**Hand-over after the visit to the mapping contractor**

The customer runs survey crews across farmland and forest, where there is no runway. They want a battery-powered fixed-wing survey drone that takes off and lands vertically, 60 a year for their crews.

**Flight**
- 6.5 kg survey load for 2.3 hours at 75 km/h, drawing 650 W in cruise, with 100 km/h in hand against headwinds.
- Their permit stops at 25 kg at take-off. With only their 1.3 kg lidar it should weigh 19.8 kg.
- It must hold its heading in gusts while hovering. One failed drive in forward flight must not force a landing.
- Strength for 4 g gusts and 3 g touchdowns. Weather from -10 to 60 °C.

**Payload**
- The bay is rated for 10 kg, for short flights under a separate permit, and takes loads up to 350 × 180 mm in plan.
- The lidar is 100 mm across and 130 long, with four M4 threads on a 64 mm circle at each end. It scans a full band round its axis, which lies fore and aft, and must see the ground and both sides.

**Handling**
- Two people rig it without tools. Changing a payload may take a key.
- No packed piece over 1.8 m, for their vans. Rigged and with rotors turning, it must fit a shelter 4.4 m wide and 2.4 m deep.
- Their field chargers serve 12-cell packs, 44.4 V nominal.

**Money and our shop**
Build cost should stay under €16,000 without the sensor. We are a small plastics and sheet-parts shop. We have no lay-up room and cannot laminate, and 60 a year will not pay for hardened mould tools.

# The design

**1. What mass do I design for?**
My estimate is 21.8 kg empty, still to be weighed. With 10 kg in the bay that is about 32 kg, so every strength sum uses 32 kg. A 4 g gust then puts 4 × 32 × 9.81 / 2 = 628 N on each half wing, and a 3 g touchdown puts 942 N on the feet.

**2. Hover on four rotors, cruise on a wing**
- A pure multirotor loses on energy. Four 660 mm rotors need 2.1 kW of ideal power at 25 kg, or 4.8 kWh in 2.3 hours. Two 3.4 kg packs hold 2 × 20 Ah × 44.4 V = 1.78 kWh.
- Tilting rotors would save the separate cruise drives, but would put pivots in the thrust path and make one propeller serve both hover and 75 km/h. Nothing tilts here.
- One cruise propeller would be lighter, but its failure ends the flight. I use a tractor and a pusher of 1.8 kW each.

The wing spans 3914 mm with about 1.3 m² of area. At 75 km/h and 28 kg that asks for a lift coefficient near 0.8.

**3. Rotors that also steer**
Two booms at y ±637 carry rotors at x 80 and 1278. The packs sit in the nose to bring the centre of mass to x 680, midway between them.

At 32 kg each rotor lifts 78 N. That takes 760 W ideal and about 1170 W at the shaft, at 65% efficiency. At an expected 4300 rpm this is 2.6 N·m, about the motor's lasting rating; its peak is 4.5 N·m. Two 6901 bearings carry each shaft.

All rotors lean 8° outward. The sideways part of the thrust gives 78 × sin 8° × 0.6 m = 6.5 N·m of yaw per rotor, on top of 2.6 N·m of shaft reaction and in the same sense. Upright rotors would have only the reaction.

**4. Where the van cuts the aircraft**
- A half wing in one piece would be 1.83 m, over the limit, so each wing parts at y 991.
- Fuselage and tail together reach 1.89 m, so the tail cone comes off at x 1478.
- The longest piece left is the fuselage with its rear leg, 1.56 m.

Draw latches hold the panels and tail. The boom arms plug in and are drawn home by threaded collars. Blind-mate connectors close with each joint, so nobody plugs in a lead at a joint.

**5. A wing without laminate**
Carbon tube is bought as stock.
- The main joiner is 27.9 × 22. Its worst moment is at the fuselage beams: 628 N × 0.76 m = 477 N·m, or 365 MPa on 1308 mm³, before relief from the wing's own weight.
- A ±45° tube, 34 × 31.2, is bonded over the main spar out to the boom. If front and rear thrust differ by 70 N, it carries 42 N·m at 19 MPa.

The skins are ASA, 0.35 mm on the inner panels and 0.3 mm elsewhere, lined with 2 or 3 mm of rigid foam. Over about 2.6 m² that is some 1.5 kg. Plain 1 mm ASA would weigh 2.8 kg, and printed 0.9 mm nylon 2.4 kg.

ASA moves far more with heat than carbon. An 867 mm panel shrinks about 2.5 mm from 20 to -10 °C. So of a wing panel's ribs only the root rib, with its doubler, is bonded to the spars. The other ribs slide, and 3 mm is left for it. By 60 °C the panel grows about 3.3 mm, but outward, where nothing stops it.

**6. A fuselage full of holes**
The battery hatch, the bin and the avionics hatch leave little shell to carry bending. A thicker shell would still be cut at each opening. Two plywood beams therefore run unbroken from the gear frame to the leg frame. Each has an 8 mm square carbon longeron along its whole length and another above it from x 392 to 1080. The 1.1 mm ASA shell gives the shape.

Loads hang on two 12 mm square aluminium rails, 204 mm apart inside. The worst case is 10 kg at 4 g hung at mid-span: 20 N·m a rail, about 220 MPa at a drilled section, against some 275 MPa yield. Two bent 5052 brackets hold the lidar by its ends, behind a curved polycarbonate window.

The window runs under the belly and up both flanks to z 324, past the lidar's axis at z 308. In the belly alone it would show only the ground, to about 60° each side of straight down. The cut leaves 78 mm of each flank. With 10 kg at 4 g, centred at x 680, the front hoop carries 243 N, 35 mm ahead of the bin's screws. That sends up to 8.5 N·m across the cut, or about 4 MPa in the flanks alone, against some 40 MPa for ASA. The pane is as thick as the shell and bonded all round, which steadies the cut edges.

**7. Legs**
The front gear is one 46 × 7 strap. Each front foot takes 327 N at 3 g, with a lever of 240 mm to the gear rib. Across the screw holes that is 275 MPa. Sideways drift at half the vertical load would take a 6 mm strap to about 570 MPa and bend it; at 7 mm it is 570 × (6/7)² = 419 MPa, for under 0.1 kg more. 6061 would yield at about 275 MPa, so the strap is 7075, at about 500. A glass-fibre tube carries the rear leg's bending and leaves room inside for the radio aerial, which carbon would screen.

**8. Control surfaces**
At 100 km/h and full throw an aileron needs about 473 Pa × 0.059 m² × 0.076 m × 0.3 = 0.6 N·m. The servos give 0.8 N·m lasting and 2 N·m peak through equal 24 mm arms. The surfaces turn on 3 mm steel pins.

**9. Power and leads**
Each pack and each controller has its own soldered pair on one board. Leads run beside the packs, along the beams, through the root connectors and down the booms. Two hoses join the pitot probe to its sensor.

**Making 60 a year**
- *Shells, skins, hatches:* ASA formed in female tools and routed. The fuselage splits on its centre plane, so each half has draft. The cost aim decides this: such tools are cheap, and injection moulds would never pay back. Coloured sheet needs no paint.
- *Ribs, frames, beams:* laser-cut plywood, mostly with tabs that set their places.
- *Fittings with awkward curves:* printed PA12, without tools.
- *Boom joints, clamps, motor plates:* turned or milled 6061, anodised.
- *Bought:* tubes, motors, propellers, controllers, servos, latches, packs, avionics.

**Assembly and service**
1. Thread ribs and boom saddles on the spars, line the skins and close the panels.
2. Build the fuselage skeleton on its beams, bond it into the right half and close the left.
3. Build the tail cone, then fit legs, tail, wings and arms.
4. Fit propellers, packs, hatches and bin; balance and fly.

Wing controllers come out with their grille, the tail's on a drawer, and each cruise motor on its firewall.

**Check against the brief**

| Target | Verdict |
|---|---|
| 25 kg with 6.5 kg load | Missed: 28 kg. It keeps to 25 kg with 3.2 kg, less the parachute |
| 19.8 kg with lidar | Missed: 23 kg |
| 2.3 h with 6.5 kg | Missed: about 105 minutes, estimated, with the rest of the charge kept for hover and reserve |
| 650 W in cruise | Missed at 28 kg: about 730 W if drag grows with weight |
| 44.4 V packs | Met: 12 cells, 44.4 V nominal |
| 100 km/h | Missed: at 5200 rpm the propellers' pitch gives only 103 and 111 km/h, which leaves too little thrust in hand. Both need more pitch; how much is to be worked out from the motors' torque, also for one drive flying alone |
| One cruise drive lost | Not shown: one motor's lasting 1.6 N·m at 5200 rpm is 870 W at the shaft, against about 730 W in cruise, but the stopped propeller's drag is unknown; to be worked out, then tested |
| Heading in gusts | To be tested |
| 4 g | To be tested by proof load |
| 3 g touchdown | To be tested by drops; strap at 275 MPa, or 419 MPa with drift |
| 10 kg in the bay | Rails hold at 4 g; bonds, the window's too, to be tested; hover runs the lift motors at their lasting limit, and past it with the parachute, so a hover time limit or larger motors must be settled, and their heat tested |
| 350 × 180 load | Fits in 413 × 204, but its middle lies at least 18.5 mm aft of x 680; balance to be tested |
| Lidar's view | Met: the ground and both sides, to about 8° above level |
| -10 to 60 °C | To be tested |
| Shelter | Met: 3.91 × 2.14 m |
| Van | Met: 1.56 m |
| No tools to rig | Met: latches, collars and winged hatch screws, with legs and propellers left on |
| €16,000 | Not costed; formed sheet, laser-cut plywood and stock tube serve it, but parts and hours must be added up before release |

Weak spots, all still open:
- Doing without laminate costs the mass and endurance above. To the buyer: is 3.2 kg, less the parachute, for 105 × 730 / 650 = 118 minutes enough, or do we buy in laminated shells and denser packs, at a price and saving still to be worked out?
- The 7 mm strap springs less than a 6 mm one, so the drops must include drift and show that landings stay within 3 g.
- The booms see-saw at an estimated 13 Hz, which the autopilot must tolerate: its filters are to be set once the frequency is measured.
- A lift motor lost in hover is not covered. The aircraft would fall, so it needs a parachute fired by the autopilot as it stops all rotors, and a landing circle clear of people for heights too low for it. Both must be sized, and room found in the fuselage; the parachute's mass comes off the 3.2 kg, and adds to the 23, 28 and 32 kg above.
- The pusher's tips pass 38 mm above the ground, too little for grass. It must turn only in flight, and needs longer legs or a smaller propeller.
- The control surfaces cannot be taken off. To the buyer: may a damaged one cost a whole outer wing or tail?

The model that follows still lacks these:
- Parachute and whatever the buyer answers on load and control surfaces: they hold up its release.
- Propellers of more pitch, and the pusher's ground clearance: they hold it up too, until pitch, diameter, leg length and motor torque are worked out.

design.py (build123d, millimetres) builds the pieces and their assembly, and ends with product, the parts list, where each made piece names the folder of its shop programs. Its other words: bodies: what moves as one, the first standing still; joins: how the copies of a body hold; joints: a tree, each at 0 in the pose drawn; loops: pins that close a linkage; cables: drawn only; order: each copy with the way it comes from, and how far; show: about six seconds of the product at work; yearly: how many are made in a year; spec: the ratings, loads, sizes and flows of such a product; drives: what moves each axis; tools: tool points with their payload; balances: it walks, flies, swims or balances. Part 1 of 5:

FILE: design.py
"""Survey drone: four lift rotors, a tractor and a pusher, a V-tail and a belly bin.

x runs aft from the spinner's tip, y to the right wing, z up from the floor. Handed pieces are drawn for the right side.
"""
import math
from functools import cache

from build123d import *


LEFT, RIGHT = -1, 1
UPPER, LOWER = 1, -1
BOND = 0.12  # epoxy line between a skin and what it covers
SEAM = 0.5  # each side of a joint that comes apart
PLY, THIN_PLY = 3, 2  # frames, end ribs and the ribs at the boom; plain ribs and the avionics tray
M3_CLEAR, M4_CLEAR, M5_CLEAR = 3.4, 4.5, 5.5

AXIS_Z = 324  # thrust line
FUSELAGE = [  # x, half width, bottom, top, widest line, fullness above, fullness below
    (34, 35, 289, 359, AXIS_Z, 2, 2),
    (70, 53, 277, 382, 326, 2.05, 2.1),
    (120, 72, 265, 408, 331, 2.1, 2.3),
    (200, 93, 253, 439, 343, 2.15, 2.6),
    (300, 110, 246, 464, 364, 2.2, 2.9),
    (400, 120, 243, 481, 388, 2.3, 3.2),
    (510, 124, 243, 492, 406, 2.5, 3.6),
    (650, 124, 245, 496, 412, 2.5, 3.6),
    (800, 124, 248, 490, 412, 2.5, 3.6),
    (950, 122, 253, 476, 406, 2.5, 3.6),
    (1100, 110, 257, 458, 386, 2.5, 3.2),
    (1280, 91, 262, 436, 361, 2.4, 2.9),
    (1480, 72, 269, 412, 340, 2.2, 2.4),
    (1650, 55, 277, 388, 330, 2.1, 2.2),
    (1815, 37, 287, 361, AXIS_Z, 2, 2),
]
NOSE_X, TAIL_JOINT_X, TAIL_END_X = FUSELAGE[0][0], 1478, FUSELAGE[-1][0]
FLANK_LEAN, SEAM_LEAN = 0.03, 0.024  # mm a mm: draft of the bin's flanks, and of each half from the centre seam
SHELL = 1.1  # wall
CLOSING = 0.09  # each half's share of the bond line between two halves
SEAM_STRIP, SEAM_STRIP_WALL = 18, 0.8  # of the strips that lap the centre seam from inside and pilot the second half
SEAM_STRIPS = {  # from, to, spine (1) or keel
    "Spine strip A": (506, 610, UPPER), "Spine strip B": (654, 954, UPPER), "Spine strip C": (962, 1022, UPPER), "Spine strip D": (1398, 1472, UPPER),
    "Keel strip A": (306, 338, LOWER), "Keel strip B": (418, 498, LOWER), "Keel strip C": (962, 1328, LOWER),
    "Cone strip A": (1484, 1672, UPPER), "Cone strip B": (1700, 1788, UPPER), "Cone strip C": (1484, 1604, LOWER)}
LIP, LAP = 1.2, 9  # the lips under the hatches: thickness, and width each side of the seam
LIP_RIB = (1.6, 4)  # width and depth of the rib that keeps the avionics opening's long edges from buckling
RAIL, VENT_WALL = 3, 3.4  # thickness of the bin's rails and the vent panel
BAYS = {  # the cover's edge from the side: front x, z, rear x, z; above (1) or below it; front and rear corner; height of the lap along the edge
    "battery": (153, 373, 484, 457, UPPER, 11, 25, 7),
    "avionics": (1035, 447, 1300, 416, UPPER, 11, 11, 4),
    "vent": (171, 270, 282, 259, LOWER, 11, 11, 4),
    "bin": (508, 402, 952, 402, LOWER, 30, 30, 14),
}
OPENING_CORNER = 11
STUB = [  # the wing's blend into the fuselage: y, growth all round, reach ahead, reach aft, fall of the underside
    (45, 5, 40, 46, 110), (64, 4.4, 33, 38, 100), (83, 3.5, 23, 28, 78), (103, 2, 11, 15, 44), (123.5, 0, 0, 0, 0)]
STUB_EDGE = 2.5  # half the blend's trailing edge
HATCH_LOCKS_X, AVIONICS_SCREWS_X = (166, 456), (1056, 1282)
ANTENNAS_X, ANTENNA_D, ANTENNA_H, ANTENNA_NECK = (632, 1376), 27, 58, 16
VENT_ROWS_X, VENT_SLOTS, VENT_PITCH, VENT_SLOT = (200, 233, 266), 13, 5.5, (21, 3.4)
BIN_SCREWS_X, BIN_SCREW_Z = (557, 905), 393
WINDOW_X, WINDOW_LENGTH, WINDOW_TOP, WINDOW_LAP = 637, 42, 324, 8  # the opening runs under the belly and up both flanks, past the lidar's axis
FRAMES_X = {"gear": 302.5, "front": 502, "rear": 958, "leg": 1332, "end": TAIL_JOINT_X - PLY / 2, "cone": TAIL_JOINT_X + PLY / 2}
CABLE_WAY, NOSE_WAY = (22, 426, 18, 26), (96.5, 347.5, 14, 33)  # y from the centre beam, or from the middle; z, width, height
TAIL_PEGS_Z, TAIL_PEG_LENGTH, TAIL_CONNECTOR_Z = (288, 392), 24, 348
# Two beams, each a plywood web with two carbon longerons, run in one piece from the gear frame to the leg frame, past all three openings
BEAM_Y, BEAM_TOE = 80, 2  # at the front frame; they close in toward the tail by this angle
LONGERON = (8, 7)  # square tube: outside, bore
LONGERONS = {"lower": (FRAMES_X["gear"] - PLY, FRAMES_X["leg"] + PLY, 402), "upper": (392, 1080, 440)}  # from, to, z
BEAM_Z, BEAM_TOP = LONGERONS["lower"][2] - LONGERON[0] / 2, LONGERONS["upper"][2] + LONGERON[0] / 2
BEAM_NOSE_Z, BEAM_TAB_Z, BEAM_LEADS_Z = 420, 372, 420  # top of the front tenon; the rear tenon; the holes for the avionics' leads
BEAM_POSTS, BEAM_POST = ((1035, 453), (1300, 416)), 12  # x and top, and width: they carry the avionics hatch's frame
BEAM_WINDOWS = [  # x, z, length, height
    (576, 458, 96, 16), (752, 459, 92, 16), (880, 456, 56, 12), *[(x, 421, 30, 18) for x in range(560, 930, 52)],
    (993, BEAM_LEADS_Z, 16, 14), (1081, BEAM_LEADS_Z, 56, 14), *[(x, 373, 56, 34) for x in range(1004, 1300, 70)]]
BIN_WALLS_X, BIN_WALL_TOP, BIN_WALL_RIM, BIN_RAILS_X = (522, 938), 370, 14, (505, 730, 955)
PAYLOAD_RAIL, PAYLOAD_RAIL_AT = (12, 1), (108, 358)  # square tube and wall; y and z, at the flanks, which leaves 204 between them
PAYLOAD_X, PAYLOAD_HOLES = 680, (15, 25)  # a load is centred here, midway between the rotors; M4 holes in each rail and their pitch
RAIL_SPACER = (6, 4.3)  # round each screw, from below: it keeps the nut from crushing the rail
SHELF_X, FLOOR_Z, TRAY_Z, PACK_STOP = 160, 286, 346, 18  # the board shelf's front end; mid planes; the gear frame's height over the floor
TAB = 20
FIREWALL, FIREWALL_VENTS, NOSE_FIREWALL_X, TAIL_FIREWALL_X = 3, 24, 92, 1803  # thickness, radius of its vents, the motors' faces
NOSE_RING_X, NOSE_BOLTS, NOSE_PLATE, NOSE_POST = 72, 82, 70, (12, 9)  # the tractor draws out aft on its firewall, after four screws
NOSE_STRIPS = [(52, 128, UPPER), (52, 166, LOWER)]  # the ring's own seam strips
TAIL_DISC, RING_X, RING_SEAT, RING_ACCESS = (66, 6), (1792, 1806), 36.8, 6.5  # the pusher draws out aft on its firewall, after four radial screws
FINDER_X, FINDER_D, FINDER_NECK = 1621, 44, 26
SCOOP_X, SCOOP_HALF, SCOOP_DEPTH = (1705, 1788), 19, 16
SCOOP_STEP = 14  # its ramp starts this far aft, with a step in place of a feather edge
SCOOP_MOUTH = (1752, 36, 20)  # x, length, width

# Only a panel's root rib with its doubler, or its root fitting, and the boom's saddles are bonded to the tubes. The other ribs slide on them as the skins grow with heat.
SPAN = 3914
WING_Z, DIHEDRAL, INCIDENCE = 447.6, 0.5, 0.8
ROOT_Y, JOINT_Y, TIP_Y = 124, 991, 1825
TAIL_ANGLE, TAIL_ROOT_Y, TAIL_TIP_Y = 41, 114, 538
PLANFORM = {  # at a station: y, leading edge, trailing edge; then the sweep of both, mm a mm
    "wing": (ROOT_Y, 544, 997, 0.045, -0.082),
    "tail": (TAIL_ROOT_Y, 1498, 1791, 0.25, 0),
}
AEROFOIL = {  # each face is sqrt(t) (1 - t) (a + b (1 - t) ^ n) of the chord: a, b, n
    ("wing", UPPER): (0.24, 0.01, 1), ("wing", LOWER): (0.05, 0.09, 4),
    ("tail", UPPER): (0.14, 0.03, 1), ("tail", LOWER): (0.14, 0.03, 1),
}
TIPS = {  # y, leading edge, trailing edge
    "wing": [(1850, 630, 855), (1875, 647, 853), (1900, 672, 851), (1920, 701, 850), (1936, 737, 849), (1948, 780, 848), (SPAN / 2, 832, 847)],
    "tail": [(560, 1619, 1793), (582, 1641, 1796), (602, 1668, 1799), (619, 1699, 1803), (632, 1732, 1806), (641, 1765, 1809), (647, 1797, 1811)],
}
TAIL_BLEND = [(22, 9), (45, 6), (68, 3), (91, 1), (TAIL_ROOT_Y - 0.3, 0)]  # y, growth
SKIN, INNER_SKIN = 0.3, 0.35  # wall of the outer panels, tail and control surfaces; of the inner panels
LINER = {("inner", UPPER): 3, ("inner", LOWER): 3, ("outer", UPPER): 3, ("outer", LOWER): 2, ("tail", UPPER): 2, ("tail", LOWER): 2}  # thickness
LINER_SHARES, NOSE_SHARE, TRAILING_STRIP = (0.05, 0.93), 0.045, 21  # of the chord; the strips lap the leading and trailing seams from inside
STRINGER, STRINGERS_X = (6, 10, 150), {UPPER: (728, 778, 845), LOWER: (620, 698, 790, 865)}  # between the ribs from the root to the boom
NOSE_FLAT = 0.45
TAIL_TAB_SHARES = (0.2, 0.42)  # of the chord, where the tail's ribs pass through the liners
SLIP = 3  # room along the tubes for the skins to grow and shrink
EDGE = 1.2  # half the trailing edge
PRINT_WALL, SPIGOT = 0.9, 8
SPAR_X, SPAR_Z, SPAR = 675, 459, (31, 28)  # outside, bore
TORQUE_TUBE = (34, 31.2)  # wound at 45 degrees and bonded over the main spar, it carries the boom's pitching couple to the root
DOUBLER, DOUBLER_X = 9, (646, 838)  # on the back of the root rib, it passes that couple on to the two joiners
REAR_SPAR_X, REAR_SPAR_Z, REAR_SPAR = 826, 452, (14, 12)
JOINER, JOINER_LENGTH = (27.9, 22), 640
REAR_JOINER, REAR_JOINER_LENGTH, PEG = (11.9, 9), 480, 20
OUTER_SPAR, OUTER_SPAR_Y = (19.9, 17), (811, 1668)
SPAR_SLEEVE, BUSH, BUSH_LENGTH = (21.9, 20), (27.9, 22), 16  # the outer spar's seat: a tube with a ring at each end, bonded at the main spar's mouth
TAIL_SPAR_X, TAIL_SPAR, TAIL_SPAR_Y = 1686, (12, 10), (12, 528)
BOOM_Y, BOOM_Z, SADDLE_WIDTH, TROUGH, TROUGH_END = 637, 424, 34, 98, 64
INNER_RIBS_Y = (289, 452, *[BOOM_Y + s * (SADDLE_WIDTH / 2 + SLIP + PLY / 2) for s in (-1, 1)], 822)
OUTER_RIBS_Y, TAIL_RIBS_Y = (1135, 1276, 1470, 1660), (130, 340, 522)
BOOM_FAIRING = [  # x, radius, half width of the blend, its height over the boom's axis
    (535, 17.5, 21, 27), (605, 19.5, 30, 16), (675, 20.5, 42, 14), (745, 20.5, 44, 15), (815, 20.5, 42, 16), (885, 19.5, 35, 16), (990, 17.5, 27, 16)]
GRILLE_X, GRILLE_Y, GRILLE_ROWS, GRILLE_SLOTS, GRILLE_SLOT = 732, 530, (3, 25), (14, 8), (21, 3)
GRILLE_COVER, GRILLE_SCREWS, GRILLE_SEAT = (94, 122, 1.7), (84, 110), 0.3  # the grille comes out with its two controllers
ESC_BRIDGE_Z, ESC_BRIDGE, ESC_APART = 21.5, (77, 10, 3), 37
RIB_WAYS_Z, RIB_WAY, SIGNAL_WAY = (4, 23), (66, 12), (742, 8)  # for the cables round the boom; x and diameter for the outer panel's lead
CONNECTOR_X, CONNECTOR_Z = 752, 12  # in the wing's ribs
PITOT_Y, PITOT_REACH, PITOT_D, PITOT_BOSS, PITOT_STEM, PITOT_BLOCK = 1262, 47, 5, 12, 8, 13
BARB, BARBS_APART, STATIC_HOLES = (2.4, 1.2, 6), 4.4, (0.8, 30)  # outside, bore and length; the static holes' diameter and reach
LAMP_AT, LAMP_SWEEP, LAMP_LENGTH, LAMP_DEPTH = (657, 1886), 45, 78, 22
LAMP_BOARD = (30, 10, 1.6)

SURFACE_CHORD, SURFACE_R, SURFACE_TUBE = 76, 8.8, (14, 13)  # the tube is bonded at its inner end only
CORE_GROOVES, CORE_GROOVE, CORE_WALL, CORE_END = (16, 30, 44), 12, 1.6, 72  # of each routed half of the foam core: places, width, wall, rear edge
HARD_POINT = (32, 16)  # x and diameter of the dowel under the horn
SURFACES = {"wing": (1054, 772, 1392, 20), "tail": (TAIL_ROOT_Y + 1, 422, 290, 25)}  # inner end, length, horn, throw
SHROUD, END_GAP, END_PLATE = 4, 1, 2
HINGE_PIN, PIN_PLAY, END_FLOAT = (3, 16), 0.05, 0.25
END_RIB = 6
HORN, ROD = 24, 76
SERVO, SERVO_AXIS, SERVO_FACE = (36, 30, 15), 9, 10  # case; output from its rear end; case from the rod's plane
BALL_WIDTH = 5
SERVO_LUG = (4.5, 8, 2)  # hole from the case, width, thickness
COVER_X, COVERS_Y, COVER_RIM = (-116, -52), {"wing": (-95, 9), "tail": (-46, 9)}, 3.5
COVER_SCREWS = {kind: [(x, y) for x in (-109.5, -59) for y in (inboard + 6, -20)] for kind, (inboard, _) in COVERS_Y.items()}
SENSOR, SENSOR_AT = (12, 22, 14), (-96, -58)  # under the left wing's servo cover
BLISTER_X, BLISTER_R, BLISTER_Z = (-116, -76, -18), (15.5, 13.5), -17  # nose, widest place and open end

# Draw latches, in pockets across the joints
LATCH_POCKET, POCKET_DRAFT = (-58, 20, 24), 12  # from and to along the latch, width
POCKET_DEPTH = {UPPER: 9, LOWER: 6}
ROOT_LATCHES_X, OUTER_LATCHES_X, TAIL_LATCH_Z = (614, 803), {LOWER: 712, UPPER: 795}, 343
LATCH_SCREWS, CATCH_SCREWS = [(-24, 0), (-42, 0)], [(12.5, -5.5), (12.5, 5.5)]
CRADLE_WALL, CRADLE_TOP, CRADLE_FLANGE, CRADLE_BOSS = 1.6, 4.7, (2, 36), (7, 10)  # flange's thickness and width, bosses' diameter and depth
CRADLE_SEAT, CRADLE_ROOM = (14, 0.16), 0.7  # width and bond line of the seat; epoxy fills the room round the pocket's formed corners
TAPPING_CLEAR, TAPPING_PILOT = 3.2, 2.3
CONNECTORS, CONNECTOR_DEPTH = {"root": (54, 12), "outer": (24, 10), "tail": (40, 12)}, 14

# Booms, of painted carbon tube
BOOM, BOOM_X, BOOM_ENDS_X = (30, 28), (565, 959), (28, 1329)
ROTORS_X, ROTOR_LEAN = (80, 1278), 8
BOOM_SPIGOT, PLUG_SPIGOT, BOOM_NOSE = (27.9, 30), 58, (24, 15)  # diameter and length
PLUG_BORE, SPIGOT_BORE, BORE_STEP = 20, 24, 2  # a step in each bore backs its half of the connector
PLUG_NOSE = BOOM_NOSE[0] - 0.06
SOCKET_FLANGE, SOCKET_LENGTH, PLUG_FLANGE = (37, 4), 22, (33.6, 6)
COLLAR_D, COLLAR_Z, COLLAR_THREAD, COLLAR_PITCH = 42, (7, 41), 36, 1.5
THREAD_RELIEF, COLLAR_HOLLOW = (33.6, 3.5), (38, 31, 38)  # diameter and width; diameter, from and to
CROSS_PIN_Z = 50  # the collar slides back to it, clear of the socket's thread
KEY_R, KEY_PIN, KEY_SEAT = 14.4, (3, 16), 3.7  # the key enters before the contacts do
DOWEL, DOWEL_HOLE, SOCKET_DOWEL_Z = (3, 6), 3.05, -20  # dowels carry the rotors' lean from saddle to tube, socket, plug, arm and clamps
CAP_DOME, CAP_SPIGOT = 15, 8
CLAMP_X, CLAMP_WIDTH, CLAMP_R, CLAMP_HALF, CLAMP_SCREW_Y, CLAMP_EAR, CLAMP_SPLIT = 31, 10, 21, 23.5, 19.8, 12, 0.5
PLATE_Z, PLATE, PLATE_CORNER = 19, (78, 54, 5), 5
PLATE_SCALLOP, PLATE_SLOT = (41, 14), (20.5, 40, 6)  # centre and radius, in each end; y, length and width, along each side
LEAD_X, LEAD_HOLE, PLATE_BORE = 17.5, 12, 16
BOOM_HOLES_X = (709, 755)  # for the motors' leads
SLEEVE_BORE, SLEEVE_LENGTH, SLEEVE_Z = 10, 12, 11.8  # a neoprene sleeve lines each hole in metal or carbon that leads pass
ARM_CONNECTOR, COLLAR_RING = 16, (33.5, 1.8)  # length of each half; the O-ring that keeps the collar from turning
CONTACTS, CONTACT_LEAD_IN, CONNECTOR_FLOAT = (5, 4, 9), 0.8, 0.3  # circle's radius, diameter and length; the socket floats by so much each way
CLOCKING = {"socket": (BOOM_SPIGOT[0], -5, (90, 270)), "plug": (PLUG_NOSE, 16, (180,))}  # dowels that clock each half to the key: seat's diameter, z, angles
SADDLE_WALL, SADDLE_BOND = 2, 0.1  # anodised, and parted from the carbon by the bond line
SADDLE_NECKS, SADDLE_FILLET = {"main": 26, "rear": 22}, 9  # width along the spar

# Drives
MOTORS = {  # bell diameter, bell height, propeller seat, 4 x M4 circle, stator teeth
    "lift": (86, 28, 31, 35, 24), "cruise": (64, 52, 60, 30, 12)}
MOTOR_BEARINGS = {"lift": (12, 24, 6), "cruise": (10, 22, 6)}  # 6901 and 6900
LIFT_PROP_BOLTS, PROP_SHAFT = 23, (8, 26)  # 4 x M3 circle; M8 shaft
LIFT_HUB, CRUISE_HUB = (38, 7), (30, 12)
LIFT_BLADE = [  # radius, leading edge, trailing edge, pitch angle, rise
    (12, 13, -13, 0, 3.5), (34, 13, -13, 4, 6), (56, 14, -15, 12, 13), (105, 15, -47, 17, 14), (160, 14, -31, 13, 15), (250, 13, -19, 9, 16), (330, 11, -11, 7, 17)]
CRUISE_BLADE = [  # share of the radius, leading edge, trailing edge, pitch angle, rise
    (0.04, 9, -9, 12, 0), (0.14, 8, -8, 26, 1.5), (0.27, 14, -16, 34, 5), (0.42, 17, -19, 27, 7), (0.6, 16, -17, 19, 7), (0.8, 13, -12, 14, 7), (0.94, 8, -8, 12, 7), (1, 3, -5, 11, 7)]
NOSE_PROP_D, TAIL_PROP_D, NOSE_PROP_ANGLE, TAIL_PROP_ANGLE = 508, 572, -1, 4
SPINNER, BACKPLATE, WASHER, M4_WASHER = (66, 32), 3, (16, 8.4, 1.6), (9, 4.3, 0.8)
ESC, ESC_SCREWS = (96, 34, 16), 80
NOSE_ESC_X, TAIL_ESC_X, CONE_TRAY_Z = 228, 1600, 307
CONE_TRAY, CONE_TRAY_EARS, CONE_TRAY_TONGUE = 44, (76, 12), (14, 7)  # widths and lengths

GEAR_X, GEAR_Z, GEAR_T, GEAR_WIDTH = 378, 249, 7, 46
GEAR_FLAT, GEAR_BEND, GEAR_ANGLE, GEAR_LEG, GEAR_TAB = 29, 65, 48, 270, 16  # half the flat top; inner radius; slope; lengths
GEAR_BOLTS, GEAR_NOTCH = (24, 40), 66
GEAR_BLOCK, GEAR_PLATE, GEAR_PLATE_Z = (76, 130, 2.4), (40, 56, 6), 261.5  # the block closes the belly; the tapped plate lies in slots of the two ribs
GEAR_RIB, GEAR_RIB_Y, GEAR_RIB_TAB_Z = 3, 24.5, 266  # the strap is bolted against two aluminium ribs that run from frame to frame
FOOT_X, FOOT_Y, FOOT_WIDTH, FOOT = 298, 265, 14, (52, 30, 21)
REAR_LEG = [(0, 1549, 21, 17), (87, 1507, 27, 18), (174, 1465, 34, 19), (232, 1436, 41, 21), (262, 1421, 54, 26)]  # z, x, chord, and thickness
LEG_FLANGE, LEG_SEAT_Z, LEG_HOLE, LEG_SCREWS = (102, 52), 272, (1411, 70, 34), [(1385, -9), (1385, 9)]
LEG_TUBE, LEG_TUBE_Z = (14, 10), (-290, 15)  # a glass-fibre core, which the aerial sends through; its ends along the leg

# Power and avionics
PACK, PACK_X, STRAPS_X, STRAP = (195, 76, 112), 402, (328, 465), (20, 1.5)
BOARD, BOARD_X, BOARD_HOLES, STANDOFF = (130, 120, 2), 228, (120, 110), 10
PACK_PADS = [((9, -4.5), (4, -38)), ((9, 4.5), (4, -29))]  # plus and minus on the power board: each pack and each controller has its own soldered pair
OUTLETS = {name: ((40, y), (56, y)) for name, y in (("left rear", -45), ("left front", -33), ("nose", -15), ("servos", 0), ("tail", 15), ("right front", 33), ("right rear", 45))}
PACK_LEAD, MOTOR_LEAD, SERVO_LEAD = 6, 4, 2  # 8, 12 and 20 AWG
PAD_HOLES = {PACK_LEAD: 5, MOTOR_LEAD: 3.75, SERVO_LEAD: 1.6}
HEADERS = {"lidar": (-58, -36), "radio": (-58, -23), "standby": (-58, 1), "autopilot": (-58, 35)}  # no two take the same plug
HOOD, HOOD_EAR, HOOD_NOTCH = (21, 4), 1.6, (-52, 100)  # roof and skirt over the board; it leaves the low-voltage plugs free
PAD = 3
SWITCH_X, SWITCH_SEAT, SWITCH_TAB, SWITCH_HOLE = 1084, 4.5, (24, 3), 11  # the arming button lies flush in the avionics hatch
SWITCH_SEAL = ((15, 9.2), 2)  # the hatch squeezes it by a third
UNITS = {  # size, x, and the sockets in its top along and across
    "regulator": ((56, 44, 18), 1000, (2, 1)), "autopilot": ((94, 44, 32), 1095, (6, 2)), "receiver": ((56, 44, 18), 1196, (3, 1)), "radio": ((56, 46, 20), 1280, (3, 1))}
UNIT_SOCKET, UNIT_PITCH = (7, 12, 4), (14, 20)
LIDAR, LIDAR_X, LIDAR_Z, LIDAR_BOLTS, LIDAR_SOCKETS = (100, 130), 732.5, 308, 64, (14, 30)
BRACKET, BRACKET_BEND, BRACKET_FLANGE, BRACKET_HOLES = 1.5, 1.5, 13, (1, 8)  # thickness, inner radius, width; which of the rails' holes the two brackets take


# Places

def mirrored(place):
    """The place on the left side that answers to one on the right."""
    (x, y, z), (a, b, c) = place.position, place.orientation
    return Location((x, -y, z), (-a, b, -c))


def both(*places, turn=Location()):
    """The left side's places, then the right side's. turn brings a piece that both sides share into its mirror image."""
    return [mirrored(p) * turn for p in places] + list(places)


def frame(origin, x, z):
    z = Vector(z).normalized()
    return Location(Plane(origin, Vector(x) - z * Vector(x).dot(z), z))


def point(place, *xyz):
    return (place * Pos(*xyz)).position


def way(place, *xyz):
    return point(place, *xyz) - place.position


def bolt_circle(d):
    return [(sx * d / 8 ** 0.5, sy * d / 8 ** 0.5) for sx in (-1, 1) for sy in (-1, 1)]


def grid(length, width):
    return [(sx * length / 2, sy * width / 2) for sx in (-1, 1) for sy in (-1, 1)]


def block(x, y, z):
    """A box between two values on each axis."""
    x, y, z = sorted(x), sorted(y), sorted(z)
    return Solid.make_box(x[1] - x[0], y[1] - y[0], z[1] - z[0], Plane((x[0], y[0], z[0])))


def handed(shape, side):
    with BuildPart() as piece:
        add(shape)
        if side == LEFT:
            mirror(about=Plane.XZ, mode=Mode.REPLACE)
    return piece.part


WING = Pos(0, 0, WING_Z) * Rot(DIHEDRAL, INCIDENCE, 0)  # z = 0 is the chord plane
TAIL = Pos(0, 0, AXIS_Z) * Rot(TAIL_ANGLE, 0, 0)
PANELS = {"wing": WING, "tail": TAIL}
FLIP, ABOUT = Rot(180, 0, 0), Rot(0, 0, 180)
FAR = 600


# The fuselage's lines

@cache
def fairing_curve(column):
    """A natural cubic spline through one column of the fuselage's rows."""
    xs, vs = [r[0] for r in FUSELAGE], [r[column] for r in FUSELAGE]
    h = [b - a for a, b in zip(xs, xs[1:])]
    bend = [0.0] * len(xs)
    for _ in range(40):
        for i in range(1, len(xs) - 1):
            kink = 6 * ((vs[i + 1] - vs[i]) / h[i] - (vs[i] - vs[i - 1]) / h[i - 1])
            bend[i] = (kink - h[i - 1] * bend[i - 1] - h[i] * bend[i + 1]) / (2 * (h[i - 1] + h[i]))

    def value(x):
        i = sum(x > k for k in xs[1:-1])
        b = (x - xs[i]) / h[i]
        a = 1 - b
        return a * vs[i] + b * vs[i + 1] + ((a ** 3 - a) * bend[i] + (b ** 3 - b) * bend[i + 1]) * h[i] ** 2 / 6
    return value


def hull_point(x, angle):
    """The right side's skin at x, from the keel (-90) to the spine (90)."""
    half, bottom, top, mid, above, below = (fairing_curve(c)(x) for c in range(1, 7))
    c, s = math.cos(math.radians(angle)), math.sin(math.radians(angle))
    n, high = (above, top - mid) if s > 0 else (below, mid - bottom)
    r = (abs(c) ** n + abs(s) ** n) ** (-1 / n)
    lean = FLANK_LEAN * high * r * max(-s, 0) * min(1, (n - 2) / 1.2)
    return Vector(x, (half - lean) * r * c, mid + (high - SEAM_LEAN * half * r * abs(c)) * r * s)


def hull_normal(x, angle):
    along = hull_point(x + 1, angle) - hull_point(x - 1, angle)
    return (hull_point(x, angle + 0.1) - hull_point(x, angle - 0.1)).cross(along).normalized()


def hull_inside(x, angle, wall):
    n = hull_normal(x, angle)
    return hull_point(x, angle) - Vector(0, n.Y, n.Z) * (wall / (n.Y ** 2 + n.Z ** 2))


def hull_angle(x, wall, y=None, z=None):
    """Where the section reaches the height z, or, above the widest line, the half width y."""
    low, high = (-90, 90) if y is None else (0, 90)
    for _ in range(24):
        angle = (low + high) / 2
        p = hull_inside(x, angle, wall)
        low, high = (angle, high) if (p.Z < z if y is None else p.Y > y) else (low, angle)
    return angle


def half_width(x, z, wall=SHELL + BOND):
    return hull_inside(x, hull_angle(x, wall, z=z), wall).Y


def on_hull(x, angle):
    return frame(hull_point(x, angle), (1, 0, 0), hull_normal(x, angle))


def hull_section(x, wall):
    count = 20
    points = [hull_inside(x, 180 * k / count - 90, wall) for k in range(count + 1)]
    keel, spine = (points[1] - points[0]).length, (points[-1] - points[-2]).length
    return Wire([Edge.make_spline([(x, side * p.Y * (0 < k < count), p.Z) for k, p in enumerate(points)],
                                  [Vector(0, side, SEAM_LEAN) * keel, Vector(0, -side, SEAM_LEAN) * spine], parameters=list(range(count + 1)), scale=False) for side in (RIGHT, LEFT)])


@cache
def hull(wall, x0, x1):
    """The fuselage's body between two stations, so far under its skin."""
    count = max(5, round((x1 - x0) / 36))
    return Solid.make_loft([hull_section(x0 + (x1 - x0) * k / count, wall) for k in range(count + 1)])


def bay_place(name):
    x0, z0, x1, z1 = BAYS[name][:4]
    return frame((x0, 0, z0), (x1 - x0, 0, z1 - z0), (z0 - z1, 0, x1 - x0))


def bay_outline(name, ends=0.0, edge=None, corner=None):
    """A cover's outline from the side, drawn in by so much, in the cover's own coordinates."""
    x0, z0, x1, z1, face, front, rear, _ = BAYS[name]
    length, edge = math.hypot(x1 - x0, z1 - z0), ends if edge is None else edge
    with BuildSketch() as outline:
        with Locations((length / 2, face * (edge + 100))):
            Rectangle(length - 2 * ends, 200)
        for x, r in ((ends, front), (length - ends, rear)):
            if radius := max(r and r - ends, corner or 0):
                fillet(outline.vertices().sort_by_distance((x, face * edge, 0))[0], radius)
    return Plane.XZ * outline.face()


def through_y(face):
    return Solid.extrude(Pos(0, -FAR / 4, 0) * face, (0, FAR / 2, 0))


def bay_opening(name):
    return bay_place(name) * bay_outline(name, -SEAM)


def bay_hull(name, wall):
    return hull(wall, BAYS[name][0] - 40, BAYS[name][2] + 40)


# The lines of wing and tail

def chord_ends(kind, y):
    y0, lead, trail, lead_sweep, trail_sweep = PLANFORM[kind]
    return lead + lead_sweep * (y - y0), trail + trail_sweep * (y - y0)


def ordinate(kind, face, t, chord, edge=EDGE):
    a, b, n = AEROFOIL[kind, face]
    return face * (chord * math.sqrt(t) * (1 - t) * (a + b * (1 - t) ** n) + t * edge)


def skin_z(kind, face, x, y):
    lead, trail = chord_ends(kind, y)
    return ordinate(kind, face, (x - lead) / (trail - lead), trail - lead)


def on_skin(kind, face, x, y):
    """A point of the skin and its outward normal."""
    z = skin_z(kind, face, x, y)
    return Vector(x, y, z), Vector(z - skin_z(kind, face, x + 1, y), z - skin_z(kind, face, x, y + 1), 1).normalized() * face


def skin_place(kind, face, x, y, along=(1, 0, 0)):
    """On the skin, z out of it and parallel to the ribs."""
    at, normal = on_skin(kind, face, x, y)
    return frame(at, along, (normal.X, 0, normal.Z))


def chord_share(kind, x, y):
    lead, trail = chord_ends(kind, y)
    return (x - lead) / (trail - lead)


def under_skin(kind, face, t, y, depth):
    """A point so far under the skin, at a share of the chord."""
    lead, trail = chord_ends(kind, y)
    at, normal = on_skin(kind, face, lead + t * (trail - lead), y)
    return at - Vector(normal.X, 0, normal.Z).normalized() * depth


def skin_curve(kind, face, shares, y, depth, count=14):
    a, b = map(math.sqrt, shares)
    return Edge.make_spline([under_skin(kind, face, (a + (b - a) * k / count) ** 2, y, depth) for k in range(count + 1)], parameters=list(range(count + 1)))


def band(a, b):
    """The outline between two curves."""
    return Wire([a, Edge.make_line(a @ 1, b @ 1), b, Edge.make_line(b @ 0, a @ 0)])


def aerofoil(kind, y, wall=0.0, ends=None, edge=EDGE, upto=1.0, depth=None, fall=0.0):
    """The section at y, so far under the skin, as far aft as a share of the chord; as deep as one of another chord."""
    lead, trail = ends or chord_ends(kind, y)
    chord, count, curves = trail - lead, 16, []
    for face in (UPPER, LOWER):
        points = [Vector(lead + wall, y, 0)]
        for k in range(1, count + 1):
            t = upto * (k / count) ** 2
            z = ordinate(kind, face, t, depth or chord, edge)
            normal = Vector(ordinate(kind, face, t - 1e-5, depth or chord, edge) - z, 0, 1e-5 * chord).normalized() * face
            points.append(Vector(lead + t * chord - wall * (t == 1), y, z - fall * t * (face == LOWER)) - normal * wall)
        tangents = [(0, 0, points[1].Z), (points[-1] - points[-2]) * 1.5 - (points[-2] - points[-3]) * 0.5]
        curves.append(Edge.make_spline(points, tangents, parameters=list(range(count + 1)), scale=False))
    return Wire([curves[0], Edge.make_line(curves[0] @ 1, curves[1] @ 1), curves[1]])


@cache
def panel(kind, wall, y0, y1):
    """The body of the wing or a tail panel between two stations, so far under its skin."""
    return Solid.make_loft([aerofoil(kind, y, wall, upto=1 if wall <= INNER_SKIN else 0.98 - wall / 16) for y in (y0, y1)], ruled=True)


@cache
def wing_stub(wall):
    lead, trail = chord_ends("wing", ROOT_Y)
    return WING * Solid.make_loft([aerofoil("wing", y - wall, wall - grow, (lead - ahead - 0.4 * wall, trail + aft + 0.5 * wall), STUB_EDGE, depth=trail - lead, fall=fall + 0.8 * wall)
                                   for y, grow, ahead, aft, fall in STUB])


@cache
def boom_fairing(wall):
    """The trough under the wing that holds the boom, in the wing's coordinates."""
    sections = []
    for x, r, half, high in BOOM_FAIRING:
        r, half, high = r - wall, half - wall, high + 0.7 * wall
        flank = [(r * math.sin(a), -r * math.cos(a)) for a in map(math.radians, (28, 56, 82))]
        flank += [(r + 0.12 * (half - r), 0.36 * high), (r + 0.42 * (half - r), 0.72 * high), (half, high)]
        points = [(x, -y, z) for y, z in flank[::-1]] + [(x, 0, -r)] + [(x, y, z) for y, z in flank]
        lid = [points[-1], (x, half, 40 + wall), (x, -half, 40 + wall), points[0]]
        sections.append(Wire([Edge.make_spline(points, parameters=list(range(len(points)))), *(Edge.make_line(a, b) for a, b in zip(lid, lid[1:]))]))
    return WING.inverse() * Pos(0, BOOM_Y, BOOM_Z) * Solid.make_loft(sections)


def hinge_place(kind, y):
    """On the hinge line, in the panel's coordinates: x aft, y along the hinge."""
    start, length = SURFACES[kind][:2]
    ends = []
    for at in (start, start + length):
        x = chord_ends(kind, at)[1] - SURFACE_CHORD
        ends.append(Vector(x, at, (skin_z(kind, UPPER, x, at) + skin_z(kind, LOWER, x, at)) / 2))
    along = ends[1] - ends[0]
    aft = along.cross(Vector(0, 0, 1))
    return frame(ends[0] + along * ((y - start) / length), aft, aft.cross(along))


HINGES = {kind: hinge_place(kind, SURFACES[kind][0]) for kind in PANELS}
HORNS = {kind: hinge_place(kind, SURFACES[kind][2]) for kind in PANELS}
DROOP = {kind: Rot(0, math.degrees(math.asin(HORNS[kind].position.Z / SURFACE_CHORD)), 0) for kind in PANELS}


def through_z(face):
    return Solid.extrude(Pos(0, 0, -60) * face, (0, 0, 120))


def wing_latch(face, x, y, toward):
    """On the pocket's floor at the joint: x towards the catch, z out of the skin."""
    return WING * skin_place("wing", face, x, y, (0, toward, 0)) * Pos(0, 0, -POCKET_DEPTH[face])


STUB_Y = STUB[-1][0]
ROOT_LATCHES = [wing_latch(UPPER, x, STUB_Y, -1) for x in ROOT_LATCHES_X]
OUTER_LATCHES = {face: wing_latch(face, x, JOINT_Y, face) for face, x in OUTER_LATCHES_X.items()}  # the top one's lever lies on the inner panel
TAIL_LATCH = on_hull(TAIL_JOINT_X, hull_angle(TAIL_JOINT_X, 0, z=TAIL_LATCH_Z)) * Pos(0, 0, -POCKET_DEPTH[UPPER]) * Rot(0, 0, 180)
LATCHES = both(*ROOT_LATCHES, *OUTER_LATCHES.values(), TAIL_LATCH)


@cache
def latch_pocket(wall):
    x0, x1, width = LATCH_POCKET
    grow = wall * math.tan(math.radians(45 - POCKET_DRAFT / 2))
    with BuildPart() as pocket:
        with BuildSketch(Plane.XY.offset(-wall)):
            with Locations(((x0 + x1) / 2, 0)):
                RectangleRounded(x1 - x0 + 2 * grow, width + 2 * grow, 6 + grow)
        extrude(amount=26 + wall, taper=-POCKET_DRAFT)
        fillet(pocket.faces().sort_by(Axis.Z)[0].edges(), 2 + wall)
    return pocket.solid()


def latch_holes(place, holes):
    return [place * Solid.make_cylinder(M3_CLEAR / 2, 6, Plane((x, y, -4))) for x, y in holes]


# Formed shells. Each *_form gives the outside (wall 0), which is the tool's cavity, or the room inside

@cache
def fuselage_form(wall):
    body = hull(wall, NOSE_X - 10 - wall, TAIL_JOINT_X + 30 + wall).fuse(wing_stub(wall))
    return body.cut(*[place * latch_pocket(wall) for place in (*ROOT_LATCHES, TAIL_LATCH)])


@cache
def cone_form(wall):
    return hull(wall, TAIL_JOINT_X - 30 - wall, TAIL_END_X + 12 + wall).cut(TAIL_LATCH * latch_pocket(wall))


def stub_openings():
    at = point(WING, CONNECTOR_X, ROOT_Y, CONNECTOR_Z)
    with BuildSketch(Plane.XZ) as holes:
        with Locations((SPAR_X, SPAR_Z)):
            Circle(JOINER[0] / 2 + 0.3)
        with Locations((REAR_SPAR_X, REAR_SPAR_Z)):
            Circle(REAR_JOINER[0] / 2 + 0.3)
        with Locations((at.X, at.Z)):
            RectangleRounded(*[size + 3 for size in CONNECTORS["root"]], 3.5)
    return holes.sketch.faces()


def gear_opening():
    with BuildSketch(Plane.XZ) as gap:
        with Locations((GEAR_X, GEAR_Z + 0.3 - 20)):
            RectangleRounded(GEAR_NOTCH, 40, OPENING_CORNER)
    return gap.sketch.face()


BIN_SCREWS = [on_hull(x, hull_angle(x, 0, z=BIN_SCREW_Z)) for x in BIN_SCREWS_X]


def cone_opening():
    """For the tail spar and the servo lead."""
    with BuildSketch(Plane.XZ) as hole:
        with Locations((TAIL_SPAR_X - 12, 359)):
            RectangleRounded(42, 22, 5)
    return hole.sketch.face()


FUSELAGE_NOTCHES = [  # half of each hole on the centre seam: x, length, width, spine (1) or keel
    *[(x, ANTENNA_NECK + 0.6, ANTENNA_NECK + 0.6, UPPER) for x in ANTENNAS_X], (*LEG_HOLE, LOWER)]
CONE_NOTCHES = [(FINDER_X, FINDER_NECK + 0.6, FINDER_NECK + 0.6, LOWER), (*SCOOP_MOUTH, LOWER)]


def notch(x, length, width, face):
    z = hull_point(x, 90 * face).Z
    return block((x - length / 2, x + length / 2), (-width / 2, width / 2), (z - 25, z + 25))


@cache
def fuselage_half():
    with BuildPart() as shell:
        add(fuselage_form(0) & block((NOSE_X, TAIL_JOINT_X - SEAM), (CLOSING, FAR), (0, FAR)))
        add(fuselage_form(SHELL), mode=Mode.SUBTRACT)
        add([through_y(face) for face in (*map(bay_opening, BAYS), *stub_openings(), gear_opening())], mode=Mode.SUBTRACT)
        add([notch(*n) for n in FUSELAGE_NOTCHES], mode=Mode.SUBTRACT)
        add([hole for place in (*ROOT_LATCHES, TAIL_LATCH) for hole in latch_holes(place, CATCH_SCREWS)], mode=Mode.SUBTRACT)
    return shell.part


def make_fuselage_half(side):
    return handed(fuselage_half(), side)


RING_SCREWS = both(*[Pos(TAIL_FIREWALL_X - TAIL_DISC[1] / 2, 0, AXIS_Z) * Rot(-angle, 0, 0) * Pos(0, 0, RING_SEAT) for angle in (45, 135)])


@cache
def tail_cone_half():
    with BuildPart() as shell:
        add(cone_form(0) & block((TAIL_JOINT_X + SEAM, TAIL_END_X), (CLOSING, FAR), (0, FAR)))
        add(cone_form(SHELL), mode=Mode.SUBTRACT)
        add([through_y(cone_opening()), *(notch(*n) for n in CONE_NOTCHES), *latch_holes(TAIL_LATCH, LATCH_SCREWS)], mode=Mode.SUBTRACT)
        with Locations(*RING_SCREWS[2:]):
            Cylinder(RING_ACCESS / 2, 10, mode=Mode.SUBTRACT)
    return shell.part


def make_tail_cone_half(side):
    return handed(tail_cone_half(), side)


def cover_form(name, wall):
    return bay_place(name).inverse() * bay_hull(name, wall)


def cover_screws(name):
    return [on_hull(x, 90) for x in {"battery": HATCH_LOCKS_X, "avionics": AVIONICS_SCREWS_X}[name]]


SWITCH = on_hull(SWITCH_X, 90)


def hatch_holes(name):
    """Place in the hatch, and diameter."""
    holes = [(place, M4_CLEAR) for place in cover_screws(name)] + [(SWITCH, SWITCH_HOLE)] * (name == "avionics")
    return [(bay_place(name).inverse() * place, d) for place, d in holes]


def make_hatch(name):
    with BuildPart() as hatch:
        add(cover_form(name, 0) & through_y(bay_outline(name, 0.2)))
        add(cover_form(name, SHELL), mode=Mode.SUBTRACT)
        for place, d in hatch_holes(name):
            with Locations(place):
                Cylinder(d / 2, 14, mode=Mode.SUBTRACT)
    return hatch.part


def window_opening():
    """Seen from the side; it reaches below the keel."""
    with BuildSketch(Plane.XZ) as outline:
        with Locations((WINDOW_X, WINDOW_TOP - 50)):
            RectangleRounded(WINDOW_LENGTH, 100, 4)
    return outline.sketch.face()


def make_payload_bin():
    own = bay_place("bin").inverse()
    with BuildPart() as tub:
        add(cover_form("bin", 0) & through_y(bay_outline("bin", 0.2)))
        add(cover_form("bin", SHELL), mode=Mode.SUBTRACT)
        add(own * through_y(window_opening()), mode=Mode.SUBTRACT)
        with Locations(*[own * place for place in both(*BIN_SCREWS)]):
            Cylinder(M4_CLEAR / 2, 10, mode=Mode.SUBTRACT)
    return tub.part


def window_form(wall):
    return hull(SHELL + BOND + wall, WINDOW_X - 60, WINDOW_X + 60)


def make_lidar_window():
    reach = WINDOW_LENGTH / 2 + WINDOW_LAP
    with BuildPart() as pane:
        add(window_form(0) & block((WINDOW_X - reach, WINDOW_X + reach), (-FAR, FAR), (0, WINDOW_TOP + WINDOW_LAP)))
        add(window_form(SHELL), mode=Mode.SUBTRACT)
    return pane.part


SKINS = {  # panel, from, to
    "inner": ("wing", ROOT_Y + SEAM, JOINT_Y - SEAM),
    "outer": ("wing", JOINT_Y + SEAM, TIP_Y - BOND),
    "tail": ("tail", TAIL_ROOT_Y, TAIL_TIP_Y - BOND),
}


def skin_wall(name):
    return INNER_SKIN if name == "inner" else SKIN


def skin_latches(name, face):
    """The pockets in a skin, each with the holes for its half of the latch."""
    pockets = [(place, LATCH_SCREWS) for place in ROOT_LATCHES if (name, face) == ("inner", UPPER)]
    if name != "tail":
        pockets.append((OUTER_LATCHES[face], LATCH_SCREWS if (name == "inner") == (face == UPPER) else CATCH_SCREWS))
    return [(WING.inverse() * place, holes) for place, holes in pockets]


@cache
def skin_form(name, face, wall):
    kind, y0, y1 = SKINS[name]
    body = panel(kind, wall, y0 - 30 - wall, y1 + 30 + wall)
    if (name, face) == ("inner", LOWER):
        body = body.fuse(boom_fairing(wall))
    for place, _ in skin_latches(name, face):
        body = body.cut(place * latch_pocket(wall))
    return body


def skin_openings(name, face):
    """What the router cuts out, seen from above."""
    kind = SKINS[name][0]
    with BuildSketch() as openings:
        if (name, face) == ("inner", LOWER):
            with Locations((GRILLE_X, GRILLE_Y)):
                RectangleRounded(GRILLE_COVER[0] + 1, GRILLE_COVER[1] + 1, 6.5)
            middle = point(WING.inverse(), SPAR_X, BOOM_Y, BOOM_Z).Y
            with Locations((BOOM_X[0] - 19, middle), (BOOM_X[1] + 19.6, middle)):
                RectangleRounded(40, TROUGH_END, 6.5)
        if name != "inner" and face == LOWER:
            at = point(HORNS[kind], sum(COVER_X) / 2, sum(COVERS_Y[kind]) / 2)
            with Locations(Location((at.X, at.Y), HORNS[kind].orientation.Z)):
                RectangleRounded(*[b - a + 1 for a, b in (COVER_X, COVERS_Y[kind])], 5.5)
        if name != "inner":
            length = SURFACES[kind][1] + 30 * (1 + (kind == "tail"))
            at = point(HINGES[kind], 60 - SHROUD, length / 2 - (END_GAP if kind == "wing" else 30), 0)
            with Locations(Location((at.X, at.Y), HINGES[kind].orientation.Z)):
                RectangleRounded(120, length, 2.1)
    return openings.faces()


@cache
def skin(name, face):
    _, y0, y1 = SKINS[name]
    with BuildPart() as shell:
        add(skin_form(name, face, 0) & block((0, 2000), (y0, y1), (face * CLOSING, face * 60)))
        add(skin_form(name, face, skin_wall(name)), mode=Mode.SUBTRACT)
        add([through_z(f) for f in skin_openings(name, face)] + [hole for pocket in skin_latches(name, face) for hole in latch_holes(*pocket)], mode=Mode.SUBTRACT)
    return shell.part


PITOT = Pos(chord_ends("wing", PITOT_Y)[0], PITOT_Y, 0) * Rot(0, -90, 0)  # z ahead; on the left wing only


def pitot_hole():
    return PITOT * Solid.make_cylinder(PITOT_STEM / 2 + 0.3, 14, Plane.XY.offset(-10))


def make_skin(name, face, side):
    shell = skin(name, face)
    return handed(shell.cut(pitot_hole()) if (name, side) == ("outer", LEFT) else shell, side)


LINED = {  # the length of each panel between its end ribs or fittings
    "inner": (STUB_Y + PLY + SEAM, JOINT_Y - PLY - SEAM),
    "outer": (JOINT_Y + PLY + SEAM, TIP_Y - SPIGOT - SEAM),
    "tail": (TAIL_ROOT_Y + SPIGOT + SEAM, TAIL_TIP_Y - SPIGOT - SEAM),
}
LEADING_STRIPS = {  # skin, from, to
    "root": ("inner", LINED["inner"][0], BOOM_Y - TROUGH_END / 2),
    "inner": ("inner", BOOM_Y + TROUGH_END / 2, LINED["inner"][1]),
    **{name: (name, *LINED[name]) for name in ("outer", "tail")},
}


def nose_place(key):
    """On the nose strip's open side: x aft, y along it."""
    name, *stations = LEADING_STRIPS[key]
    ends = [Vector(lead + NOSE_SHARE * (trail - lead), y, 0) for y in stations for lead, trail in [chord_ends(SKINS[name][0], y)]]
    return frame(ends[0], (ends[1] - ends[0]).cross(Vector(0, 0, 1)), (0, 0, 1))


def nose_form(key, wall):
    """Its very nose is flat, which leaves room for the skins' trimmed rims."""
    name, y0, y1 = LEADING_STRIPS[key]
    kind, depth = SKINS[name][0], skin_wall(name) + BOND + wall
    edge = frame((chord_ends(kind, y0)[0], y0, 0), (1, -PLANFORM[kind][3], 0), (0, 0, 1))
    return nose_place(key).inverse() * (panel(kind, depth, y0 - 30 - wall, y1 + 30 + wall) & edge * block((depth + NOSE_FLAT, FAR), (-FAR, SPAN), (-FAR, FAR)))


def make_nose_strip(key, side=RIGHT):
    """Bonded into the bottom skin, it stands up inside the top one."""
    name, y0, y1 = LEADING_STRIPS[key]
    with BuildPart() as strip:
        add(nose_form(key, 0) & block((-40, 0), (4 * (name == "tail") + 1, y1 - y0), (-40, 40)))
        add(nose_form(key, skin_wall(name)), mode=Mode.SUBTRACT)
        if (name, side) == ("outer", LEFT):
            add(nose_place(key).inverse() * pitot_hole(), mode=Mode.SUBTRACT)
    return handed(strip.part, side)


def surface_section(wall):
    """A control surface's round nose and straight flanks, about its hinge."""
    tail = SURFACE_CHORD - EDGE
    sine = (SURFACE_R - EDGE) / tail
    touch = [(x + (r - wall) * sine, (r - wall) * math.sqrt(1 - sine ** 2)) for x, r in ((0, SURFACE_R), (tail, EDGE))]
    (x0, z0), (x1, z1) = touch
    with BuildSketch() as section:
        with BuildLine():
            ThreePointArc((x0, -z0), (wall - SURFACE_R, 0), (x0, z0))
            Line((x0, z0), (x1, z1))
            ThreePointArc((x1, z1), (SURFACE_CHORD - wall, 0), (x1, -z1))
            Line((x1, -z1), (x0, -z0))
        make_face()
    return section.face()


def surface_form(kind, wall):
    half = SURFACES[kind][1] / 2 + 20 + wall
    return Solid.extrude(Plane.XZ.offset(half) * surface_section(wall), (0, 2 * half, 0))


def make_surface_skin(kind):
    half = SURFACES[kind][1] / 2 - END_PLATE - BOND
    with BuildPart() as shell:
        add(surface_form(kind, 0) & block((-FAR, FAR), (-half, half), (CLOSING, FAR)))
        add(surface_form(kind, SKIN), mode=Mode.SUBTRACT)
    return shell.part


# Liners cut flat and bent warm, strips sawn, cores routed. "foam" is rigid PMI sheet of 75 kg/m3, which has no chlorine in it

LINERS = {  # skin, face, from, to
    "inner top liner": ("inner", UPPER, *LINED["inner"]),
    "root bottom liner": ("inner", LOWER, LINED["inner"][0], BOOM_Y - TROUGH / 2),
    "inner bottom liner": ("inner", LOWER, BOOM_Y + TROUGH / 2, LINED["inner"][1]),
    **{f"{name} {word} liner": (name, face, *LINED[name]) for name in ("outer", "tail") for word, face in (("top", UPPER), ("bottom", LOWER))},
}
WEB, WEB_X = 4, -12  # the rear web, ahead of the hinge
WEB_FRONT = WEB_X - WEB / 2


def lining(name, face):
    """From the outside to the bond line on the liner."""
    return skin_wall(name) + LINER[name, face] + 2 * BOND


def rib_tabs(kind, y):
    lead, trail = chord_ends(kind, y)
    return (SPAR_X, trail - 110) if kind == "wing" else tuple(lead + share * (trail - lead) for share in TAIL_TAB_SHARES)

def liner_openings(name, face):
    """Slots for the ribs' tabs, and room for what is bonded to the skin itself."""
    kind, deep = SKINS[name][0], (-30, 15)
    cuts = [skin_place(kind, face, x, y) * block(grown((0, 0), TAB / 2 + 1), grown((0, 0), thick / 2 + 0.15), (-6, 2))
            for rib, (part, y, thick) in RIBS.items() if part == name and rib not in END_RIBS for x in rib_tabs(kind, y)]
    cuts += [place * block(grown(LATCH_POCKET[:2], 4), grown((0, 0), CRADLE_FLANGE[1] / 2 + 1), (-5, 15)) for place, _ in skin_latches(name, face)]
    if name != "inner":
        cuts += [HINGES[kind] * block((WEB_FRONT - 0.4, 120), (-END_GAP - 1, SPAN), (-30, 30)),
                 HINGES[kind] * block((HINGE_RIB_X[0] - 0.5, 120), grown((-END_GAP - END_RIB, -END_GAP), 0.5), (-30, 30))]
        front, rear = grown(COVER_X, COVER_RIM + 0.5)
        cuts += [HORNS[kind] * block((front, rear if kind == "wing" else 0), grown(COVERS_Y[kind], COVER_RIM + 0.5), deep)] * (face == LOWER)
    elif face == UPPER:
        cuts.append(skin_place(kind, face, SPAR_X, BOOM_Y) * block((-25, 25), grown((0, 0), SADDLE_WIDTH / 2 + SLIP), deep))
    else:
        cuts.append(WING.inverse() * GRILLE * block(*[grown((0, 0), size / 2 + 8) for size in GRILLE_COVER[:2]], deep))
    return cuts


@cache
def liner(key):
    name, face, *ends = LINERS[key]
    depths = skin_wall(name) + BOND, lining(name, face) - BOND
    with BuildPart() as sheet:
        add(Solid.make_loft([band(*[skin_curve(SKINS[name][0], face, LINER_SHARES, y, depth) for depth in depths]) for y in ends], ruled=True))
        add(liner_openings(name, face), mode=Mode.SUBTRACT)
    return sheet.part


def make_liner(key, side):
    return handed(liner(key), side)


def make_stringer():
    width, depth, length = STRINGER
    with BuildPart() as stringer:
        Box(depth, width, length, align=(Align.MAX, Align.CENTER, Align.CENTER))
    return stringer.part


def stringer_place(face, x, y):
    """On the liner in the middle of a bay: x into it, z along the wing."""
    a, b = (under_skin("wing", face, chord_share("wing", x, at), at, lining("inner", face) - BOND) for at in grown((y, y), STRINGER[2] / 2))
    return WING * frame((a + b) / 2, on_skin("wing", face, x, y)[1], b - a)


TRAILING_STRIPS = {  # skin, from, to
    "Root trailing strip": ("inner", *LINERS["root bottom liner"][2:]),
    "Inner trailing strip": ("inner", *LINERS["inner bottom liner"][2:]),
    "Outer trailing strip": ("outer", LINED["outer"][0], SURFACES["wing"][0] - 4),
}


def trailing_section(key):
    name, _, y = TRAILING_STRIPS[key]
    trail, wall = chord_ends("wing", y)[1], skin_wall(name) + BOND
    return [(-ahead, skin_z("wing", face, trail - ahead, y) - face * wall) for face, ahead in ((LOWER, 1), (UPPER, 1), (UPPER, TRAILING_STRIP), (LOWER, TRAILING_STRIP))]


def trailing_length(key):
    _, y0, y1 = TRAILING_STRIPS[key]
    return round(y1 - y0) - 4


def make_trailing_strip(key):
    with BuildPart() as strip:
        with BuildSketch(Plane.XZ):
            Polygon(*trailing_section(key), align=None)
        extrude(amount=trailing_length(key) / 2, both=True)
    return strip.part


def trailing_place(key):
    y = sum(TRAILING_STRIPS[key][1:]) / 2
    return WING * frame((chord_ends("wing", y)[1], y, 0), (1, -PLANFORM["wing"][4], 0), (0, 0, 1))


def groove_depth(x):
    """From the chord plane, for the groove whose middle is at x."""
    return round(SURFACE_R - (x + CORE_GROOVE / 2) * (SURFACE_R - EDGE) / (SURFACE_CHORD - EDGE) - SKIN - BOND - CORE_WALL, 1)


CORE_BORE = SURFACE_TUBE[0] + 0.2


def core_section():
    """One half, open to the chord plane: a seat for the tube, and three grooves behind it."""
    with BuildSketch() as section:
        add(surface_section(SKIN + BOND))
        with Locations((CORE_END, CLOSING)):
            Rectangle(2 * SURFACE_CHORD, 2 * SURFACE_R, align=(Align.MAX, Align.MIN), mode=Mode.INTERSECT)
        Circle(CORE_BORE / 2, mode=Mode.SUBTRACT)
        for x in CORE_GROOVES:
            with Locations((x, 0)):
                Rectangle(CORE_GROOVE, 2 * groove_depth(x), mode=Mode.SUBTRACT)
    return section.face()


def core_length(kind):
    return SURFACES[kind][1] - 2 * (END_PLATE + BOND)


def hard_point_y(kind):
    """Under the horn, from the middle of the surface."""
    start, length, horn, _ = SURFACES[kind]
    return (horn - start) / way(HINGES[kind], 0, 1, 0).Y - (BALL_WIDTH + HORN_WIDTH) / 2 - length / 2


def make_surface_core(kind):
    """The half above or below the tube. It is bored at two places for the hard point, so that it serves either way up."""
    with BuildPart() as core:
        extrude(Plane.XZ * core_section(), amount=core_length(kind) / 2, both=True)
        with Locations(*[(HARD_POINT[0], s * hard_point_y(kind)) for s in (-1, 1)]):
            Cylinder(HARD_POINT[1] / 2, 30, mode=Mode.SUBTRACT)
    return core.part


def inside_skin(kind, face, x, y):
    """The height of a skin's bond line over the hinge, at x and y from the hinge's inner end."""
    p = point(HINGES[kind], x, y, 0)
    return skin_z(kind, face, p.X, p.Y) - face * (SKIN + BOND) - p.Z


def web_place(kind):
    return PANELS[kind] * HINGES[kind] * Pos(WEB_X, 0, 0)


def make_rear_web(kind):
    ends = (-END_GAP if kind == "wing" else 0, SURFACES[kind][1] - 2)
    x = WEB_X + WEB / 2
    with BuildPart() as web:
        with BuildSketch(Plane.YZ):
            Polygon(*[(y, inside_skin(kind, LOWER, x, y)) for y in ends], *[(y, inside_skin(kind, UPPER, x, y)) for y in ends[::-1]], align=None)
        extrude(amount=WEB / 2, both=True)
    return web.part
